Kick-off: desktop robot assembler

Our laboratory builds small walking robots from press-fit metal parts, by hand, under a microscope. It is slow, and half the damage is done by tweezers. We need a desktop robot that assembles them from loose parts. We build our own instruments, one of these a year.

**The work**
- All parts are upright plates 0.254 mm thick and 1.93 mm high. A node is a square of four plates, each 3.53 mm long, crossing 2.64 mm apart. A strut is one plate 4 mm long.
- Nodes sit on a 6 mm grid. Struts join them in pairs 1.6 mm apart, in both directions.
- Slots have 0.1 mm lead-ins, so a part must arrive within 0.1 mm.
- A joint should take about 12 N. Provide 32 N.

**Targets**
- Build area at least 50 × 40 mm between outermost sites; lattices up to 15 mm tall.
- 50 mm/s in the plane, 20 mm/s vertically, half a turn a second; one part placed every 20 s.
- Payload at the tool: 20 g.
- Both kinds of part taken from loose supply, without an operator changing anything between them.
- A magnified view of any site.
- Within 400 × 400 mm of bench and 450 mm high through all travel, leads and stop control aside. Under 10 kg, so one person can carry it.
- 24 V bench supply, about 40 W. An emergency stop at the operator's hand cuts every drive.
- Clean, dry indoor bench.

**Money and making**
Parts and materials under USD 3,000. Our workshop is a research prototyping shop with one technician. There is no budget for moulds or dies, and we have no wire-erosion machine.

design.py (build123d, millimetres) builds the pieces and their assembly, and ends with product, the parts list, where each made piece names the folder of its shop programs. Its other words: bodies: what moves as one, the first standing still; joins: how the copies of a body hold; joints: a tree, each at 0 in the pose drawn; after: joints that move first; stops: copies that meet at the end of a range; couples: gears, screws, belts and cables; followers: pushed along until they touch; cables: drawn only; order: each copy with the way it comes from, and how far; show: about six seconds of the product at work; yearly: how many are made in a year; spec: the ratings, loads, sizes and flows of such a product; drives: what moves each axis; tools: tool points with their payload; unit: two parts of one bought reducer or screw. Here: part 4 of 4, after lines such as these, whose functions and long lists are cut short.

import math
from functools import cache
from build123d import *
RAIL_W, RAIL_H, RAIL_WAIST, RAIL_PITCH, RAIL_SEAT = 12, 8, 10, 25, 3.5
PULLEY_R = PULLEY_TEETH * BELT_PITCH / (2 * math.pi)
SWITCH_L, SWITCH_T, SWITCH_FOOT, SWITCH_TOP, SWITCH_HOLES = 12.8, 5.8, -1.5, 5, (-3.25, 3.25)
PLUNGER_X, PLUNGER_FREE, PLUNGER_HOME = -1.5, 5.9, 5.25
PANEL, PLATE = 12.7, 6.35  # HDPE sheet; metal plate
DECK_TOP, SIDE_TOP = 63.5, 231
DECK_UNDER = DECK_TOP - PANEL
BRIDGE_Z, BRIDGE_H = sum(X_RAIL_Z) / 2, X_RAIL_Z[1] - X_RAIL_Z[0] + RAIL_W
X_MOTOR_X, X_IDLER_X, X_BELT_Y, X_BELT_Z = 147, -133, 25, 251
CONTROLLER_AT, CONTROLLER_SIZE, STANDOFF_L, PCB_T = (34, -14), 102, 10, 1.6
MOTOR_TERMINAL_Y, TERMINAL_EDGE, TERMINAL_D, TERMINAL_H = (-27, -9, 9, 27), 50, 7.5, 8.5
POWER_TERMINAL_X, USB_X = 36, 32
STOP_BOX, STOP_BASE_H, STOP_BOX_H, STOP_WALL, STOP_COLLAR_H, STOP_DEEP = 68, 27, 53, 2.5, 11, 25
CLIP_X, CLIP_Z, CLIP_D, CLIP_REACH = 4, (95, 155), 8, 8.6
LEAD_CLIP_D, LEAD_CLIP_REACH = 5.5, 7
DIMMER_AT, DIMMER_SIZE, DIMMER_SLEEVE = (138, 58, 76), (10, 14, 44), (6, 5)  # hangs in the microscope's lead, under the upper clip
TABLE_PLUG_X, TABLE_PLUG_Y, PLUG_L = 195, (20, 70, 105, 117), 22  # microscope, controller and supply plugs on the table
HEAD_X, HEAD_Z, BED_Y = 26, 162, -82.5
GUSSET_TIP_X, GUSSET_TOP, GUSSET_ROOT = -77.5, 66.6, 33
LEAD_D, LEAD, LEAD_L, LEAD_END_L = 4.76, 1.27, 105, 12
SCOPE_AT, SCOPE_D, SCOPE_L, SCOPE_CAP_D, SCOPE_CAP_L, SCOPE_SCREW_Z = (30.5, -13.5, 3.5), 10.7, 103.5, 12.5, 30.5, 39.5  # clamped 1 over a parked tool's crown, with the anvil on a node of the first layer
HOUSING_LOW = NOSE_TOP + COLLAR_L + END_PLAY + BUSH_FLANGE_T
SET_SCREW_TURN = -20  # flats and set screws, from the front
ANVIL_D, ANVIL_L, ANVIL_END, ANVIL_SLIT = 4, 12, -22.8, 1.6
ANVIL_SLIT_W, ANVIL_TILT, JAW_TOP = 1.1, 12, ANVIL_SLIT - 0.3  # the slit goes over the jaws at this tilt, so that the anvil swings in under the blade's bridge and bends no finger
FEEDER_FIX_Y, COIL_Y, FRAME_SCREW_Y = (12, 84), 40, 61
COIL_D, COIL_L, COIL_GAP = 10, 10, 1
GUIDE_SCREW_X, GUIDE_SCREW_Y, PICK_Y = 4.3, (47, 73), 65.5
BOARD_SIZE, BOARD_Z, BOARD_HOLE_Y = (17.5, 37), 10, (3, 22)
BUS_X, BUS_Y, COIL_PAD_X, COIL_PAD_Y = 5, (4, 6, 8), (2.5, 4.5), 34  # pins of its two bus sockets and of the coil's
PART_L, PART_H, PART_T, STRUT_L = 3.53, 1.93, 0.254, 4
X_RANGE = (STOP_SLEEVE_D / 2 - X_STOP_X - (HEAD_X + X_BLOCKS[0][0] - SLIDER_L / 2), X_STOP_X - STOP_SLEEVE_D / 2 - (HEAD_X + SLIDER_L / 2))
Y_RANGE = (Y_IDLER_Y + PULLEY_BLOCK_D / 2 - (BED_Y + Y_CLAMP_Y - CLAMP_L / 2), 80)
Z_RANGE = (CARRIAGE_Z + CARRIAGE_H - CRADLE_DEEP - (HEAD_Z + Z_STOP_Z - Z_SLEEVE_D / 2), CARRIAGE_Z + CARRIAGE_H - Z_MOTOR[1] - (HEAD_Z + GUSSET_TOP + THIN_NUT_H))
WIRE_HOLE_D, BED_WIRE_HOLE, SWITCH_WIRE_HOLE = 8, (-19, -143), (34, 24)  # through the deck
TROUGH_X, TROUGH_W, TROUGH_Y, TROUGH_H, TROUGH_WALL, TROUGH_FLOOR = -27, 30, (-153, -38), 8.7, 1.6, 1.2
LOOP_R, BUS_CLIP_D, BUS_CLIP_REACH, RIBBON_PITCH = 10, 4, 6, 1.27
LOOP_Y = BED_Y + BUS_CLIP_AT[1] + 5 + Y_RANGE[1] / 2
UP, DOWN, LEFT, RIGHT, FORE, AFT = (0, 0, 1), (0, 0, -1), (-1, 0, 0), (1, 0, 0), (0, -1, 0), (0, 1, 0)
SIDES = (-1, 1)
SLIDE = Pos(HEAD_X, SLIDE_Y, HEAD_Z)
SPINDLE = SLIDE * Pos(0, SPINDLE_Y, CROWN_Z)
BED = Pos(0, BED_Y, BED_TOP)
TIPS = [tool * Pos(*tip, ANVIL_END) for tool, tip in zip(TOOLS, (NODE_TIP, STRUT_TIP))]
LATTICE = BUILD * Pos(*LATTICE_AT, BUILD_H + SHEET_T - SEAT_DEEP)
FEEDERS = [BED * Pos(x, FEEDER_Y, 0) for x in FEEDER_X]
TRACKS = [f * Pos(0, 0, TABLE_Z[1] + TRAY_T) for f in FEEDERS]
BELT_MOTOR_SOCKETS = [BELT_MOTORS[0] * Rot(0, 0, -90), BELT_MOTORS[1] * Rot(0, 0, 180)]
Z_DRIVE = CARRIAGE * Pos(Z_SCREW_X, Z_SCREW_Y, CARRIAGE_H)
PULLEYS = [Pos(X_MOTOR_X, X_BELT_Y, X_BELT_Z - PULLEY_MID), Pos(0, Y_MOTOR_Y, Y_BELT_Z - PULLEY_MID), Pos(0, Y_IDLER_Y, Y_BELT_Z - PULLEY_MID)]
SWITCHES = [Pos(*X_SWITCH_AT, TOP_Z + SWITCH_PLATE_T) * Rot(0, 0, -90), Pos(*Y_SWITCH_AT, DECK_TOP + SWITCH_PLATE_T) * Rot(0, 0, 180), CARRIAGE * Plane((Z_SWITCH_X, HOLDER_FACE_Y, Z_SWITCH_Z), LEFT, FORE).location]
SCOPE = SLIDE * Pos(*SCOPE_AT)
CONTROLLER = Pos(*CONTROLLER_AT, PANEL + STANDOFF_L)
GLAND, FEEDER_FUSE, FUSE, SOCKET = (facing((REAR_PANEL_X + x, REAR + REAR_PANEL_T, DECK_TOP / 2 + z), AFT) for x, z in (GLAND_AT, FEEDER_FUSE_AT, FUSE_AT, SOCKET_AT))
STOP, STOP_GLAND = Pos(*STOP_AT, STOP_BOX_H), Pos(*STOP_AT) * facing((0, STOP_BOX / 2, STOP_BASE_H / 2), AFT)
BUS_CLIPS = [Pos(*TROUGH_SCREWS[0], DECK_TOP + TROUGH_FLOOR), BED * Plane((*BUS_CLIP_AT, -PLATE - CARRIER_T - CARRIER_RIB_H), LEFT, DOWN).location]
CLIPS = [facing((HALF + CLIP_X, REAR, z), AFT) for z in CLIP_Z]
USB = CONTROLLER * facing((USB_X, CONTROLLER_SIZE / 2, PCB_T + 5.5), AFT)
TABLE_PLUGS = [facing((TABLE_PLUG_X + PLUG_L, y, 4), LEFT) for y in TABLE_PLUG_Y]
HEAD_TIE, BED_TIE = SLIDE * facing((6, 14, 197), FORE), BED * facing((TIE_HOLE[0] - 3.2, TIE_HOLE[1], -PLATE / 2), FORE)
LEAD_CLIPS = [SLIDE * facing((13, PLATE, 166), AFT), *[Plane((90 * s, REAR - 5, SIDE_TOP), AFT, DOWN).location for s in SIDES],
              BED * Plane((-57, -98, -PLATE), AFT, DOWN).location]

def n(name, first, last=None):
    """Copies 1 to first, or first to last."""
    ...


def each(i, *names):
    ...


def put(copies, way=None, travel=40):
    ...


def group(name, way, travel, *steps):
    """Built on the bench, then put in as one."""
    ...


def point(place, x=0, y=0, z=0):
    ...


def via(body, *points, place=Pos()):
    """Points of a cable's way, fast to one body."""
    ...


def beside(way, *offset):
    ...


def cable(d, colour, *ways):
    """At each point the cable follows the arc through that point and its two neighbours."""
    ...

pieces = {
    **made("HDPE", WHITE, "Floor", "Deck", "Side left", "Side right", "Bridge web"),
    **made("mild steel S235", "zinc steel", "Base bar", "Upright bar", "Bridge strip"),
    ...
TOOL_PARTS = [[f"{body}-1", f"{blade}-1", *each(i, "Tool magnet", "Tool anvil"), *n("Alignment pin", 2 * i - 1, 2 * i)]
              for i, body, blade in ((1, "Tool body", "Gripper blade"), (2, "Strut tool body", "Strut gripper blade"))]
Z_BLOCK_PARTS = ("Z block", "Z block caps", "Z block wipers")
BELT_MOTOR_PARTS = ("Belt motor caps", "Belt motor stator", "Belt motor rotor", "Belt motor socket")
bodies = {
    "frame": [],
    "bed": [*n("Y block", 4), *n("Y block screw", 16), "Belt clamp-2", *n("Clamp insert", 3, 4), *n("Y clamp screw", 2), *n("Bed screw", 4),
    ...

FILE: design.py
# Set screws, and the screws of the tensioner, the rails, the Y motor, the Z motor's bracket and the feeders go in with threadlocker.
joins = [
    *[[f"Dowel-{2 * i - 2 + k}", f"{bar}-{i}", "press"] for i in (1, 2) for k, bar in ((1, "Base bar"), (2, "Upright bar"))],
    ["Idler pin-1", "Idler fork-1", "press"], ["Idler inner rings-1", "Idler pin-1", "press"], ["Tension insert-1", "Idler fork-1", "press"],
    ["Holder insert-1", "Switch holder-1", "press"], ["Microscope insert-1", "Spindle housing-1", "press"],
    *[[f"{part}-{i}", host, "press"] for i in (1, 2) for part, host in (
        ("Bearing outer ring", "Pulley block-1"), ("Bearing inner ring", "Idler shaft-1"), ("Bush", "Spindle housing-1"), ("Arm insert", "Belt arm-1"),
        ("Rack insert", "Tool rack-1"), ("Fork insert", "Tool rack-1"), ("Frame insert", f"Feeder frame-{i}"))],
    *[[c, f"Belt clamp-{i}", "press"] for i in (1, 2) for c in n("Clamp insert", 2 * i - 1, 2 * i)],
    *[[c, f"Feeder frame-{i}", "press"] for i in (1, 2) for c in n("Guide insert", 4 * i - 3, 4 * i) + n("Board insert", 2 * i - 1, 2 * i)],
    *[[f"Feeder magnet-{i}", f"Feeder frame-{i}", "glue"] for i in (1, 2)],
    *[[c, body, "glue"] for body, *bonded in TOOL_PARTS for c in bonded],
    ["Crown nose-1", "Spindle shaft-1", "glue"], ["Nose magnet-1", "Crown nose-1", "glue"], ["Tool magnet-1", "Nose magnet-1", "magnet"],
    ["Supply plug-1", "Supply socket-1", "press"], ["Controller plug-1", "Controller cans-1", "press"],
    ["Index sensor-1", "C bracket-1", "glue"], ["Z connector-1", "Switch holder-1", "glue"],
    *[[f"Lead clip-{i}", host, "glue"] for i, host in enumerate(("Z plate-1", "Top plate-1", "Top plate-1", "Bed plate-1"), 1)], ["Bed cable tie-1", "Bed plate-1", "linked"],
    *[[c, host, "press"] for copies, host in (
        (n("Barrel nut", 6), "Deck-1"), (n("Head dowel", 4), "Z plate-1"), (n("Bed dowel", 2), "Bed plate-1"),
        (n("Y rail nut", 9), "Rail nut strip-1"), (n("Y rail nut", 10, 18), "Rail nut strip-2")) for c in copies],
    ["Strut tool body-1", "Rack fork-1", "snap"], ["Lattice-1", "Build sheet-1", "rests"], ["Node-1", "Gripper blade-1", "clamp"],
    *[[c, "Strut feeder tray-1", "rests"] for c in n("Strut", 4)], *[[c, "Feeder tray-1", "rests"] for c in n("Node", 2, 4)],
]


def side_steps(i, name, bolts):
    out, inward = (LEFT, RIGHT) if i == 1 else (RIGHT, LEFT)
    return [*group(name.lower(), out, 60, put(f"{name}-1"), put(f"Base bar-{i}", inward), put(f"Upright bar-{i}", inward), put(n("Dowel", 2 * i - 1, 2 * i), out),
                   put(n("Bar bolt", *bolts), out), put(n("Bar nut", *bolts), inward)),
            put(n("Side screw", 3 * i - 2, 3 * i), out)]


def belt_motor_steps(i):
    return [put(each(i, *BELT_MOTOR_PARTS), DOWN), put(n("Belt motor screw", 4 * i - 3, 4 * i), UP), put(f"Pulley-{i}", UP), put(f"Pulley set screw-{i}", FORE)]


def switch_steps(i, axis):
    return [put(f"{axis} switch plate-1", UP), put(n(f"{axis} setting screw", 2), UP), put(each(i, "Home switch", "Home switch plunger"), UP), put(n("Switch screw", 2 * i - 1, 2 * i), UP)]


def tool_steps(i, along):
    body, blade, magnet, anvil, *pins = TOOL_PARTS[i - 1]
    swing = {"at": point(TIPS[i - 1], 0, ANVIL_SLIT_W, JAW_TOP / 2), "axis": along, "angle": ANVIL_TILT}
    hooked = {**put(anvil, list(Vector(UP).rotate(Axis((0, 0, 0), along), ANVIL_TILT)), 20), "turn": swing}
    return [put(body), put(magnet, UP), *group(f"tip {i}", DOWN, 20, put(blade), hooked), *[put(pin, [s * v for v in along], 10) for s, pin in zip(SIDES, pins)]]


def feeder_steps(i, *track):
    return group(f"feeder {i}", UP, 60,
                 put(f"Feeder frame-{i}"), put(f"Frame insert-{i}", DOWN), put(n("Guide insert", 4 * i - 3, 4 * i), UP), put(n("Board insert", 2 * i - 1, 2 * i), FORE),
                 {"put": [f"Feeder magnet-{i}"], "path": [[0, 0, -4], [20, 0, 0]]}, put(f"Feeder base-{i}", DOWN), put(f"Frame screw-{i}", DOWN),
                 put(f"Feeder coil-{i}", RIGHT), put(f"Coil screw-{i}", DOWN), *[put(c, UP) for c in track],
                 put(n("Guide screw", 4 * i - 3, 4 * i), UP), put(f"Feeder board-{i}", FORE), put(n("Board screw", 2 * i - 1, 2 * i), FORE))


TO_SET_SCREWS = point(Rot(0, 0, SET_SCREW_TURN), *FORE)
order = [
    # base
    put("Floor-1"), put(n("Cross nut", 6), UP),
    *side_steps(1, "Side left", (1, 4)), *side_steps(2, "Side right", (7, 10)),

    *group("deck", UP, 240,
           put("Deck-1"), put(n("Barrel nut", 6), DOWN), put(n("Y rail", 2), UP),
           *[step for i in (1, 2) for step in group(f"nut strip {i}", DOWN, 40, put(f"Rail nut strip-{i}"), put(n("Y rail nut", 9 * i - 8, 9 * i), DOWN))], put(n("Y rail screw", 18), UP),
           put("Cable trough-1", UP), put("Bus clip-1", UP), put(each(1, "Bus clip screw", "Trough screw"), UP),
           put(n("Y block", 2), FORE, 90), put(n("Y block", 3, 4), AFT, 130), put("Y stop screw-1", UP), *switch_steps(2, "Y"),
           *group("Y idler", DOWN, 50,
                  put("Pulley block-1"), put(each(2, "Bearing outer ring", "Bearing inner ring"), DOWN), put("Pulley-3", FORE), put("Idler shaft-1", UP),
                  put(each(1, "Bearing outer ring", "Bearing inner ring"), UP), put("Pulley set screw-3", FORE)),
           put(n("Pulley block bolt", 2), UP), put(n("Pulley block nut", 2), DOWN),
           *group("Y drive", DOWN, 50, put("Y motor plate-1"), *belt_motor_steps(2)),
           put(n("Motor plate washer", 4), UP), put(n("Motor plate bolt", 4), UP), put(n("Motor plate nut", 4), DOWN, 60)),
    put(n("Side screw", 7, 9) + n("Bar bolt", 5, 6), LEFT), put(n("Bar nut", 5, 6), RIGHT),
    put(n("Side screw", 10, 12) + n("Bar bolt", 11, 13), RIGHT), put(n("Bar nut", 11, 13), LEFT),
    *group("rear panel", AFT, 90,
           put("Rear panel-1"), put("Supply socket-1", AFT), put("Supply socket nut-1", FORE), put("Fuse holder-1", AFT), put("Fuse holder nut-1", FORE),
           put("Feeder fuse holder-1", AFT), put("Feeder fuse nut-1", FORE), put("Panel gland-1", AFT), put("Panel gland nut-1", FORE)),
    put(n("Panel screw", 4), AFT, 60),
    *group("controller", FORE, 220,
           put(each(1, "Controller board", "Controller terminals", "Controller chips", "Controller cans")), put(n("Standoff", 4), DOWN), put(n("Controller screw", 4), UP)),
    put(n("Standoff screw", 4), DOWN),
    # bed
    *group("Y clamp", UP, 40, put("Belt clamp-2"), put(n("Clamp insert", 3, 4), UP)), {"put": ["Y belt-1"], "in_place": "threaded"},
    *group("carrier", UP, 40, put("Bed carrier-1"), put("Bus clip-2", DOWN), put("Bus clip screw-2", DOWN)), put(n("Y block screw", 16), UP), put(n("Y clamp screw", 2), UP),
    *group("bed", UP, 40,
           put("Bed plate-1"), put(n("Bed dowel", 2), UP), put("Lead clip-4", DOWN), put("Build block-1", UP), put(n("Build block screw", 4), DOWN),
           put("Build sheet-1", UP), put(n("Sheet washer", 6), UP), put(n("Sheet screw", 6), UP),
           *group("rack", UP, 60, put("Tool rack-1"), put(n("Rack insert", 2), DOWN), put(n("Fork insert", 2), UP), put(n("Rack fork", 2), UP), put(n("Fork screw", 2), UP)),
           put(n("Rack screw", 2), DOWN), *feeder_steps(1, "Strut feeder tray-1", "Strut guide-1"), *feeder_steps(2, "Feeder tray-1", *n("Node guide", 2)),
           put(n("Feeder flush screw", 2), DOWN), put(n("Feeder washer", 2), UP, 60), put(n("Feeder screw", 2), UP, 60)),
    put(n("Bed screw", 4), UP, 70),
    # bridge
    put("Bridge strip-1", FORE), put(n("Strip screw", 4), FORE), put("Bridge web-1", AFT, 60), put(n("Web bolt", 6), FORE), put(n("Web nut", 6), AFT),
    put(n("X rail", 2), FORE), put(n("X rail screw", 18), FORE), put(n("X block", 2), LEFT, 140),
    *group("top", UP, 60,
           put("Top plate-1"), *belt_motor_steps(1),
           put("Idler bracket-1", UP), put(n("Idler long bolt", 2) + n("Idler short bolt", 2), UP), put(n("Idler nut", 4), DOWN),
           *group("X idler", UP, 40, put("Idler fork-1"), put("Tension insert-1", LEFT), put(["Idler wheel-1", "Idler inner rings-1"], RIGHT), put("Idler pin-1", UP)),
           put("Tension screw-1", LEFT)),
    put(n("Top flush screw", 4), UP), put(n("Top screw", 3), UP), *switch_steps(1, "X"),
    # carriage: both Z blocks are tightened on the bench, pressed against the plate's shoulder
    *group("carriage", RIGHT, 220, put("Carriage plate-1"), put("X block-3", AFT), put(n("X block screw", 9, 12), FORE),
           *[put(each(i, *Z_BLOCK_PARTS), FORE) for i in (1, 2)], put(n("Z block screw", 8), AFT)),
    put(n("X block screw", 8), FORE), put(n("X stop sleeve", 2), FORE), put(n("X stop screw", 2), FORE),
    *group("X clamp", UP, 40, put("Belt clamp-1"), put(n("Clamp insert", 2), UP)), {"put": ["X belt-1"], "in_place": "threaded"},
    {"group": "belt arm", "steps": [put("Belt arm-1"), put(n("Arm insert", 2), FORE)]}, {"put": ["@belt arm"], "path": [[-45, 0, 0], [0, 0, 40]]},
    put(n("Arm screw", 2), FORE), put(n("X clamp screw", 2), UP),
    # head
    *group("head", UP, 120,
           put("Z plate-1"), put(n("Head dowel", 4), FORE), put("Z rail-1", AFT), put(n("Z rail screw", 6), AFT), put("Z stop sleeve-1", AFT), put("Z stop screw-1", AFT),
           put("Screw anchor-1", FORE), put(n("Anchor screw", 2), FORE),
           *group("C drive", FORE, 40,
                  put("C bracket-1"), put("Index sensor-1", FORE), put(each(1, "C motor caps", "C motor stator", "C motor rotor", "C motor socket"), UP),
                  {"put": n("C motor screw", 4), "path": [[0, 0, -7], [0, -1.5, 0], [0, 0, -35]]}),
           put(n("C bracket screw", 2), FORE), put("Coupling-1", DOWN, 100), put("Coupling set screw-2", TO_SET_SCREWS),
           *group("housing", FORE, 40, put("Spindle housing-1"), put("Bush-1", DOWN), put("Bush-2", UP), put("Microscope insert-1", RIGHT)),
           put(n("Housing screw", 2), FORE), put("Collar-2", FORE),
           *group("shaft", DOWN, 90, put("Spindle shaft-1"), put("Crown nose-1", DOWN), put("Nose magnet-1", DOWN), put("Collar-1", UP, 70), put("Collar set screw-1", TO_SET_SCREWS)),
           put(["Collar set screw-2", "Coupling set screw-1"], TO_SET_SCREWS),
           put(["Microscope barrel-1", "Microscope cap-1"], UP, 180), put("Microscope screw-1", RIGHT)),
    *group("Z drive", UP, 130,
           put("Z motor bracket-1"),
           *group("Z switch", DOWN, 40, put("Switch holder-1"), put("Holder insert-1", UP), put(each(3, "Home switch", "Home switch plunger"), FORE),
                  put(n("Z switch screw", 2), FORE), put(n("Z switch washer", 2), AFT), put(n("Z switch nut", 2), AFT), put("Z connector-1", FORE)),
           put("Holder screw-1", UP), {"put": each(1, "Z motor caps", "Z motor stator", "Z motor rotor", "Z motor socket", "Lead screw"), "from": DOWN, "travel": 110},
           put(n("Z motor screw", 4), UP, 70), put("Lead screw nut-1", DOWN)),
    put(n("Z bracket screw", 4), UP, 80), put("Anchor lock screw-1", FORE),
    # wiring
    put(n("Cable clip", 2), AFT), put(n("Clip screw", 2), AFT), put(each(1, "Supply plug", "Controller plug"), AFT),
    put("Lead clip-1", AFT), put(n("Lead clip", 2, 3), DOWN), {"put": each(1, "Head cable tie", "Bed cable tie"), "in_place": "tied"},
    put(each(1, "Microscope dimmer", "Red supply plug", "Black supply plug") + n("Host plug", 2), RIGHT),
    put(each(1, "Stop box", "Stop box lid", "Stop switch", "Stop button", "Stop gland"), UP),
    # tools and work
    *group("tool 1", DOWN, 10, *tool_steps(1, RIGHT)), {"group": "tool 2", "steps": tool_steps(2, FORE)}, {"put": ["@tool 2"], "path": [[-13, 0, 0], [0, 0, 35]]},
    put("Lattice-1", UP, 10), *[put(c, UP, 10) for c in n("Strut", 4) + n("Node", 2, 4)], put("Node-1", DOWN, 10),
]

TERMINAL_Z = PCB_T + TERMINAL_H / 2
HANK = [(-60 + (29 - i / 6) * math.cos(i), -38 - 0.6 * i - 11 * math.sin(i), 32 + (15 - i / 12) * math.sin(1.02 * i - 0.5)) for i in range(49)]  # spare lead, coiled in the left bay


def in_clip(i, u, v, *along):
    return via("frame", *[(CLIP_REACH + u, y, CLIP_D / 2 + 1 + v) for y in along], place=CLIPS[i])


def in_lead_clip(i, body, u, v, *along):
    return via(body, *[(LEAD_CLIP_REACH + u, y, LEAD_CLIP_D / 2 + 1 + v) for y in along], place=LEAD_CLIPS[i])


def over_head(u, v):
    """Through the tie above the head, and down behind the bridge to the upper clip; u, v is the lead's place in the bundle."""
    return via("head", (0.85 * u, 0.85 * v, 0), (0.85 * u, 0.85 * v, -9), place=HEAD_TIE) + beside(via("frame", (54, 104, 272), (108, 63, 200)), u, v, 0) + from_top(u, v)


def from_top(u, v):
    return in_clip(1, u, v, -10, -5, 5, 8)


def down_upright(u, v):
    return in_clip(0, u, v, -8, 5, 9) + via("frame", (113 + u, 63 + v, 54))


def to_driver(i, z, phase):
    """Along the right of the bay at height z, into motor terminal i."""
    y = MOTOR_TERMINAL_Y[i] - 3.5 * phase
    x, top = TERMINAL_EDGE + 12 + phase, z - PANEL - STANDOFF_L
    return via("frame", (x, 58, top), (x, y + 20, top), (x - 3.5, y + 4, TERMINAL_Z), (TERMINAL_EDGE + 1, y, TERMINAL_Z), (TERMINAL_EDGE, y, TERMINAL_Z), place=CONTROLLER)


def to_input(i):
    x = 10.5 - 3.5 * i
    return via("frame", (x + 2, TERMINAL_EDGE + 8, TERMINAL_Z + 5), (x, TERMINAL_EDGE + 2, TERMINAL_Z), (x, TERMINAL_EDGE, TERMINAL_Z), place=CONTROLLER)


def across_bay(i):
    return via("frame", (88, 52 - 1.2 * i, 44), (64, 50 - 1.2 * i, 43), (52 - 3.5 * i, 49 - 1.2 * i, 41)) + to_input(i)


def switch_tag(i, body, s):
    return via(body, (5.08 * s, SWITCH_FOOT - 3.5, SWITCH_T / 2), (5.08 * s, SWITCH_FOOT - 4.5, SWITCH_T / 2), place=SWITCHES[i])


def panel_tag(place, s, deep):
    return via("frame", (3 * s, 0, -deep - 4.5), (3 * s, 0, -deep - 6), place=place)


def bus_pin(i, s, y):
    return via("bed", (s * BUS_X, 0, BOARD_Z + y), (s * BUS_X, -8, BOARD_Z + y), place=FEEDERS[i])


def table_plug(i):
    return via("frame", (0, 0, PLUG_L + 4), (0, 0, PLUG_L), place=TABLE_PLUGS[i])


def to_supply_terminal(s):
    return via("frame", (-15, -76 - 2 * s, 30 - 2 * s), (55, -81 - 2 * s, 37 - 2 * s)) + via(
        "frame", *[(POWER_TERMINAL_X + 2.5 * s + u, -TERMINAL_EDGE - v, TERMINAL_Z) for u, v in ((-2, 10), (0, 1), (0, 0))], place=CONTROLLER)


def to_stop_station(s):
    """One core of the twin lead: out through the panel's gland, along the table, and in through the station's."""
    core = 1.15 * s
    table = via("frame", (-52 + core, 124 - core, 3), (0, 136 - core, 1.2), (200, 138 - core, 1.2), (244 - core, 118 - core, 1.2), (252 - core, 20, 1.2), (246 - core, -45, 4))
    return (via("frame", *[(core, 0, z) for z in (-13, -8, 22, 30)], place=GLAND) + table
            + via("frame", *[(-core, 0, z) for z in (31, 25, -8)], (-2 * s, 1.5, -27), place=STOP_GLAND) + panel_tag(STOP, -s, STOP_DEEP)[::-1])


def feeder_terminal(k):
    return via("frame", (-TERMINAL_EDGE, -3.5 * k, TERMINAL_Z), (-TERMINAL_EDGE - 2, -3.5 * k, TERMINAL_Z), place=CONTROLLER)


def ribbon(k):
    """One core of the feeders' bus: up through the deck, from clip to clip round the trough's loop, and round the bed's edge to the first board."""
    up = RIBBON_PITCH * k
    fixed, moving = (via(body, *[(BUS_CLIP_REACH, y, BUS_CLIP_D / 2 + 1 + up) for y in along], place=clip) for body, clip, along in zip(("frame", "bed"), BUS_CLIPS, ((-7, 5), (5, -6))))
    loop = [(TROUGH_X + LOOP_R * u, LOOP_Y + LOOP_R * v, DECK_TOP + (TROUGH_FLOOR + TROUGH_H) / 2 + up) for u, v in ((1, 0), (0, 1), (-1, 0))]
    return (beside(via("frame", (-3, 70, 42), (0, 14, 41), (0, 0, DECK_UNDER), (0, 0, DECK_TOP - 1), place=Pos(*BED_WIRE_HOLE)), 0, -up, -up) + fixed + via("frame", *loop) + moving
            + via("bed", (-40, -82, -17 + up), place=BED) + in_lead_clip(3, "bed", 0, -up, 7, -6) + via("bed", (-74, -96, -7 + up), place=BED)
            + via("bed", (-1.45, up, -3), (-1.45, up, 3), (0, up - 1, 15), (12, 1.5 * k - 3, 19), (28, 2 * k + 10, 9), place=BED_TIE))


def from_z_connector(y, z):
    """Round the back of the Z motor's bracket, behind its screws and the Z stop."""
    return beside(via("carriage", (-38, -18, -3), (-39, -18, -3), (-47, -9, -3), (-45, 34, -3), (-33, 49, 2), (-16, 49, 9), (10, 47, 11), (38, 43, 11), (58, 33, 17), place=Z_DRIVE), 0, y, z)


# Rails
#   24 V, 1.7 A drawn: 5 A bench supply, red and black leads, power jack, T 2 A fuse, stop station (normally closed), controller. The stop cuts all drives and feeders.
#   24 V 0.1 A: the feeders' branch, behind its own F 200 mA fuse.
#   3.3 V 0.1 A: the controller's regulator, for its inputs. 5 V 0.5 A: the host's USB, for the link and the microscope. 3.3 V 10 mA: each feeder board's regulator.
# Loads and inputs
#   X motor 1.7 A, Y motor 1.7 A, Z motor 1.5 A, C motor 0.67 A: drivers 1 to 4 (2.5 A a phase), each by two twisted pairs of 0.25 mm2, one a phase.
#   X, Y and Z home switches: inputs X min, Y max and Z max, two wires each; those of Z pass through the Z connector, beside the motor's pairs.
#   C index sensor: input A min, three-core lead. Microscope: its own USB lead, through the dimmer.
#   Feeder coils, 42 mA each: the transistor of their board; both boards hang on one ribbon of 24 V (red), 0 V (black) and signal (white).
# The motors run open loop
cables = [
    # supply
    *[cable(2.6, colour, via("frame", (s * 1.4, 0, PLUG_L + 2), (s * 1.4, 0, PLUG_L + 6), place=SOCKET),
            beside(via("frame", (-20, 108, 9), (60, 112, 8), (125, 110, 14), (165, 110, 4)), 0, -1.5 * s, -1.2 * s), table_plug(i)) for i, s, colour in ((2, 1, "red"), (3, -1, "black"))],
    cable(2.2, "red", panel_tag(SOCKET, -1, 14), via("frame", (-44, 20, 22.5), (-41, 11.5, 31)), panel_tag(FUSE, 1, 24)[::-1]),
    cable(2.2, "red", panel_tag(FUSE, -1, 24), via("frame", (-50, 11, 37), (-62, 11, 27), (-67.5, 24, 22.5)), to_stop_station(1)),
    cable(2.2, "red", to_stop_station(-1)[::-1], via("frame", (-66, 0, 20), (-32, -18, 20), (-24, -50, 27)), to_supply_terminal(-1)),
    cable(2.2, "black", panel_tag(SOCKET, 1, 14), via("frame", (-36, -4, 24), *HANK), to_supply_terminal(1)),
    cable(4, "black", via("frame", (0, 0, PLUG_L), (0, 0, PLUG_L + 4), place=USB), via("frame", (88, 84, 44), (132, 82, 60), (162, 74, 34), (178, 71, 9)), table_plug(1)),
    # motors
    *[cable(2, "black", via("frame", (-28.2, s, -43.5), (-30, s, -43.5), place=BELT_MOTOR_SOCKETS[0]), via("frame", (141, 66 + s, 189), (129, 64 + s, 185)),
            from_top(*place), down_upright(*place), to_driver(0, 24, s)) for s, place in zip(SIDES, ((-0.9, 2.8), (1.1, 2.7)))],
    *[cable(2, colour, via("frame", (-28.2, -s, -43.5), (-32, -s, -43.5), place=BELT_MOTOR_SOCKETS[1]), via("frame", (84 + s, 70 + s, 15)), to_driver(1, 19, s))
      for s, colour in zip(SIDES, ("#14563f", "#1a3b78"))],
    *[cable(2, "black", beside(via("carriage", (-28.2, 0, -23.7), (-30, 0, -23.7), (-44, -4, -21), (-48, -12, -14), (-40, -18, -6.8), (-38, -18, -6.8), place=Z_DRIVE), 0, s, 0)) for s in SIDES],
    *[cable(2, colour, from_z_connector(s, 0),
            in_lead_clip(0, "head", -1.3, s, 10, 5, -5, -7), via("head", (11, 7 + s, 191), place=SLIDE),
            over_head(*place), down_upright(*place), to_driver(2, 38, s)) for s, colour, place in zip(SIDES, ("#7a1c1c", "black"), ((-2.5, 1.6), (-2.5, -1.6)))],
    *[cable(2, "black", beside(via("head", (19.7, -16, 124), (20.3, -16, 128), (21.5, -3, 144), place=SLIDE), 0, s, 0), in_lead_clip(0, "head", 0.7, s, 7, 5, -5, -7), via("head", (13, 7 + s, 189), place=SLIDE),
            over_head(*place), down_upright(*place), to_driver(3, 33, s)) for s, place in zip(SIDES, ((-0.9, -2.8), (1.1, -2.7)))],
    # sensors
    cable(1.2, "black", via("head", (0, -4, 68), (0, -4, 70), (6, -5, 76), (15, -5, 76), (20, -5, 76), (24, -5, 83), (23, -4, 135), place=SLIDE),
          in_lead_clip(0, "head", 2.1, 0, 7, 5, -5, -7), via("head", (13, 7, 191), place=SLIDE), over_head(-0.5, 0), down_upright(-0.5, 0), across_bay(0)),
    *[cable(1, "black", switch_tag(0, "frame", s)[:1], via("frame", *turn),
            beside(via("frame", (-124.5, 14.8, 244.5), (-121.5, 20, 243.5), (-121.3, 30, 243), (-121, 48, 243), (-115, 56, 233)), 0, 0, 0.6 * s),
            *[in_lead_clip(i, "frame", 0, -0.6 * s, -6, 6) for i in (1, 2)], via("frame", (118 + 0.6 * s, 54, 208)), from_top(0.55 * s - 2.7, 0), down_upright(0.55 * s - 2.7, 0), across_bay(1.5 + s / 2))
      for s, turn in zip(SIDES, ([], [(-128.5, 6, 244.5), (-127.8, 11.5, 245)]))],
    *[cable(1, "black", switch_tag(1, "frame", s), via("frame", (16 - 4 * s, 22 + 2 * s, 69.5), (27, 24 + s, 70)),
            via("frame", (0, s, DECK_TOP), (0, s, DECK_UNDER - 1), (-2 - s, 12, 42), place=Pos(*SWITCH_WIRE_HOLE)), to_input(4.5 + s / 2)) for s in SIDES],
    *[cable(1, "black", switch_tag(2, "carriage", s), via("carriage", (-36 - 3 * s, 8.8, -18 - s), (-43, 3, -14 - s), (-44, -11, -10.5 - 0.6 * s), (-39, -17, -10.5 - 0.6 * s), (-38, -17, -10.5 - 0.6 * s), place=Z_DRIVE)) for s in SIDES],
    *[cable(1, "black", from_z_connector(0.55 * s, 1.7), in_lead_clip(0, "head", -0.3, 2.2 * s, 10, 5, -5, -7), via("head", (12, 7 + 2.2 * s, 191), place=SLIDE),
            over_head(-0.6, 1.2 * s), down_upright(-0.6, 1.2 * s), across_bay(6.5 + s / 2)) for s in SIDES],
    # microscope
    cable(3.5, "white", via("head", (0, 0, SCOPE_L + SCOPE_CAP_L), (0, 0, 139), (-7, 2, 166), (-18, 11, 189), place=SCOPE), over_head(2.2, 0),
          via("frame", (-4, 0, 59), (0, 0, 47), (0, 0, DIMMER_SIZE[2]), place=Pos(*DIMMER_AT))),
    cable(3.5, "white", via("frame", (0, 0, 0), (0, 0, -6), (2, -8, -52), (24, -28, -72), place=Pos(*DIMMER_AT)), table_plug(0)),
    # feeders
    cable(1.2, "red", feeder_terminal(-1), via("frame", (-30, -8, 32), (-58, 2, 39), (-66, 15, 41)), panel_tag(FEEDER_FUSE, 1, 24)[::-1]),
    cable(1.2, "red", panel_tag(FEEDER_FUSE, -1, 24), via("frame", (-70, 6, 42), (-50, -12, 44), (-26, -30, 44)), ribbon(-1), bus_pin(0, -1, BUS_Y[0])[::-1]),
    *[cable(1.2, colour, feeder_terminal(k), via("frame", (-24 + k, -28, 36 - k)), ribbon(k), bus_pin(0, -1, BUS_Y[k + 1])[::-1]) for k, colour in enumerate(("black", "white"))],
    *[cable(1.2, colour, bus_pin(0, 1, y), via("bed", (13, -14 - 1.3 * k, BOARD_Z + BUS_Y[1]), place=FEEDERS[0]), bus_pin(1, -1, back)[::-1])
      for k, y, back, colour in zip((-1, 0, 1), BUS_Y[::-1], BUS_Y, ("red", "black", "white"))],
    *[cable(0.7, colour, via("bed", (x, 0, BOARD_Z + COIL_PAD_Y), (x, -6, BOARD_Z + COIL_PAD_Y), (8, -10, 42 + k), (11.5, -5, 38 + k), (10.5, 6, 28 + k), (11, 35, 17 + k),
                             (6, COIL_Y, 17 + k), (COIL_D / 2, COIL_Y, 17 + k), place=f)) for f in FEEDERS for k, x, colour in zip((1, -1), COIL_PAD_X, ("red", "black"))],
]

TOOL_POINT = point(SPINDLE, z=ANVIL_END)
PICK = point(TRACKS[1], 0, PICK_Y, PART_H)
SITE = point(LATTICE, z=2 * PART_H)


def over(target):
    return {"X": target[0] - TOOL_POINT[0], "Y": TOOL_POINT[1] - target[1]}


def hinge(name, on, place):
    return {"name": name, "type": "hinge", "on": on, "moves": name, "at": point(place), "axis": UP}


product = {
    "name": "Desktop assembler for millimetre-scale robot parts",
    "yearly": 1,
    "pieces": pieces,
    "bodies": bodies,
    "joins": joins,
    "joints": [
        {"name": "Y", "type": "slide", "on": "frame", "moves": "bed", "at": [0, BED_Y, DECK_TOP + RAIL_H], "axis": AFT, "range": Y_RANGE},
        {"name": "X", "type": "slide", "on": "frame", "moves": "carriage", "at": [HEAD_X, -RAIL_H, BRIDGE_Z], "axis": RIGHT, "range": X_RANGE,
         "after": {"Y": Y_RANGE[1]}},  # the bed first takes the rack out of the tool's way
        {"name": "Z", "type": "slide", "on": "carriage", "moves": "head", "at": point(SLIDE, 0, PLATE + RAIL_H, GUSSET_TOP), "axis": UP, "range": Z_RANGE,
         "after": {"X": X_RANGE[0]}},  # the whole stroke is free beside the build block
        {"name": "C", "type": "hinge", "on": "head", "moves": "spindle", "at": point(SPINDLE, z=HOUSING_LOW), "axis": UP, "range": [-180, 180]},
        hinge("X rotor", "frame", PULLEYS[0]), hinge("X idler", "frame", Pos(X_IDLER_X, X_BELT_Y, X_BELT_Z)),
        hinge("Y rotor", "frame", PULLEYS[1]), hinge("Y idler", "frame", PULLEYS[2]), hinge("Z rotor", "carriage", Z_DRIVE),
        *[{"name": f"{axis} home", "type": "slide", "on": on, "moves": f"{axis} plunger", "at": point(place, PLUNGER_X, PLUNGER_FREE, SWITCH_T / 2), "axis": way, "range": [0, 0.7]}
          for axis, on, place, way in zip("XYZ", ("frame", "frame", "carriage"), SWITCHES, (LEFT, AFT, UP))],
    ],
    "stops": [
        {"joint": "X", "at": X_RANGE[0], "between": ["X block-1", "X stop screw-1"]}, {"joint": "X", "at": X_RANGE[1], "between": ["X block-3", "X stop screw-2"]},
        {"joint": "Y", "at": Y_RANGE[0], "between": ["Belt clamp-2", "Pulley block-1"]}, {"joint": "Y", "at": Y_RANGE[1], "between": ["Belt clamp-2", "Y stop screw-1"]},
        {"joint": "Z", "at": Z_RANGE[0], "between": ["Z stop sleeve-1", "Carriage plate-1"]}, {"joint": "Z", "at": Z_RANGE[1], "between": ["Lead screw nut-1", "Z motor caps-1"]},
    ],
    "couples": [
        {"follows": "X rotor", "drive": "X", "ratio": math.degrees(1 / PULLEY_R), "between": ["Pulley-1", "Belt clamp-1"], "belt": "X belt-1"},
        {"follows": "X idler", "drive": "X rotor", "between": ["Idler wheel-1", "Pulley-1"], "belt": "X belt-1"},
        {"follows": "Y rotor", "drive": "Y", "ratio": math.degrees(1 / PULLEY_R), "between": ["Pulley-2", "Belt clamp-2"], "belt": "Y belt-1"},
        {"follows": "Y idler", "drive": "Y rotor", "between": ["Pulley-3", "Pulley-2"], "belt": "Y belt-1"},
        {"follows": "Z rotor", "drive": "Z", "ratio": -360 / LEAD, "between": ["Z motor rotor-1", "Lead screw-1"], "unit": True},
    ],
    "followers": [{"joint": f"{axis} home", "between": [f"Home switch plunger-{i}", cam], "toward": -1} for i, (axis, cam) in enumerate(zip("XYZ", ("Belt arm-1", "Belt clamp-2", "Z plate-1")), 1)],
    # X and Y: 0.44 N m on a 5.09 mm pitch radius holds 86 N; half of that is rated.
    "drives": [
        {"joint": "X", "by": each(1, "Belt motor stator", "Belt motor rotor"), "rated": 43, "peak": 70, "speed": 50},
        {"joint": "Y", "by": each(2, "Belt motor stator", "Belt motor rotor"), "rated": 43, "peak": 70, "speed": 50},
        {"joint": "Z", "by": each(1, "Z motor stator", "Z motor rotor"), "rated": 70, "peak": 140, "speed": 20},
        {"joint": "C", "by": each(1, "C motor stator", "C motor rotor"), "rated": 0.03, "peak": 0.06, "speed": 180},
    ],
    "tools": [{"on": "Tool anvil-1", "at": TOOL_POINT, "payload_kg": 0.02}],
    "cables": cables,
    "order": order,
    "show": [
        {"move": {"Z": 4, "C": -180}, "seconds": 0.6},
        {"move": over(PICK), "seconds": 1.2},
        {"move": {"Z": PICK[2] - TOOL_POINT[2]}, "seconds": 0.5},
        {"move": {"Z": 4}, "seconds": 0.5},
        {"move": {**over(SITE), "C": 90}, "seconds": 1.5},
        {"move": {"Z": SITE[2] - TOOL_POINT[2]}, "seconds": 1.2},
        {"move": {"Z": 0}, "seconds": 1},
        {"move": {"X": 0, "Y": 0, "C": 0}, "seconds": 0.8},
    ],
    "spec": {"grams": 7500, "volts": 24, "watts": 40,
             "loads": [{"on": "Tool anvil-1", "newtons": 32, "way": UP, "at": TOOL_POINT}, {"on": "Build sheet-1", "newtons": 32, "way": DOWN}]},
}
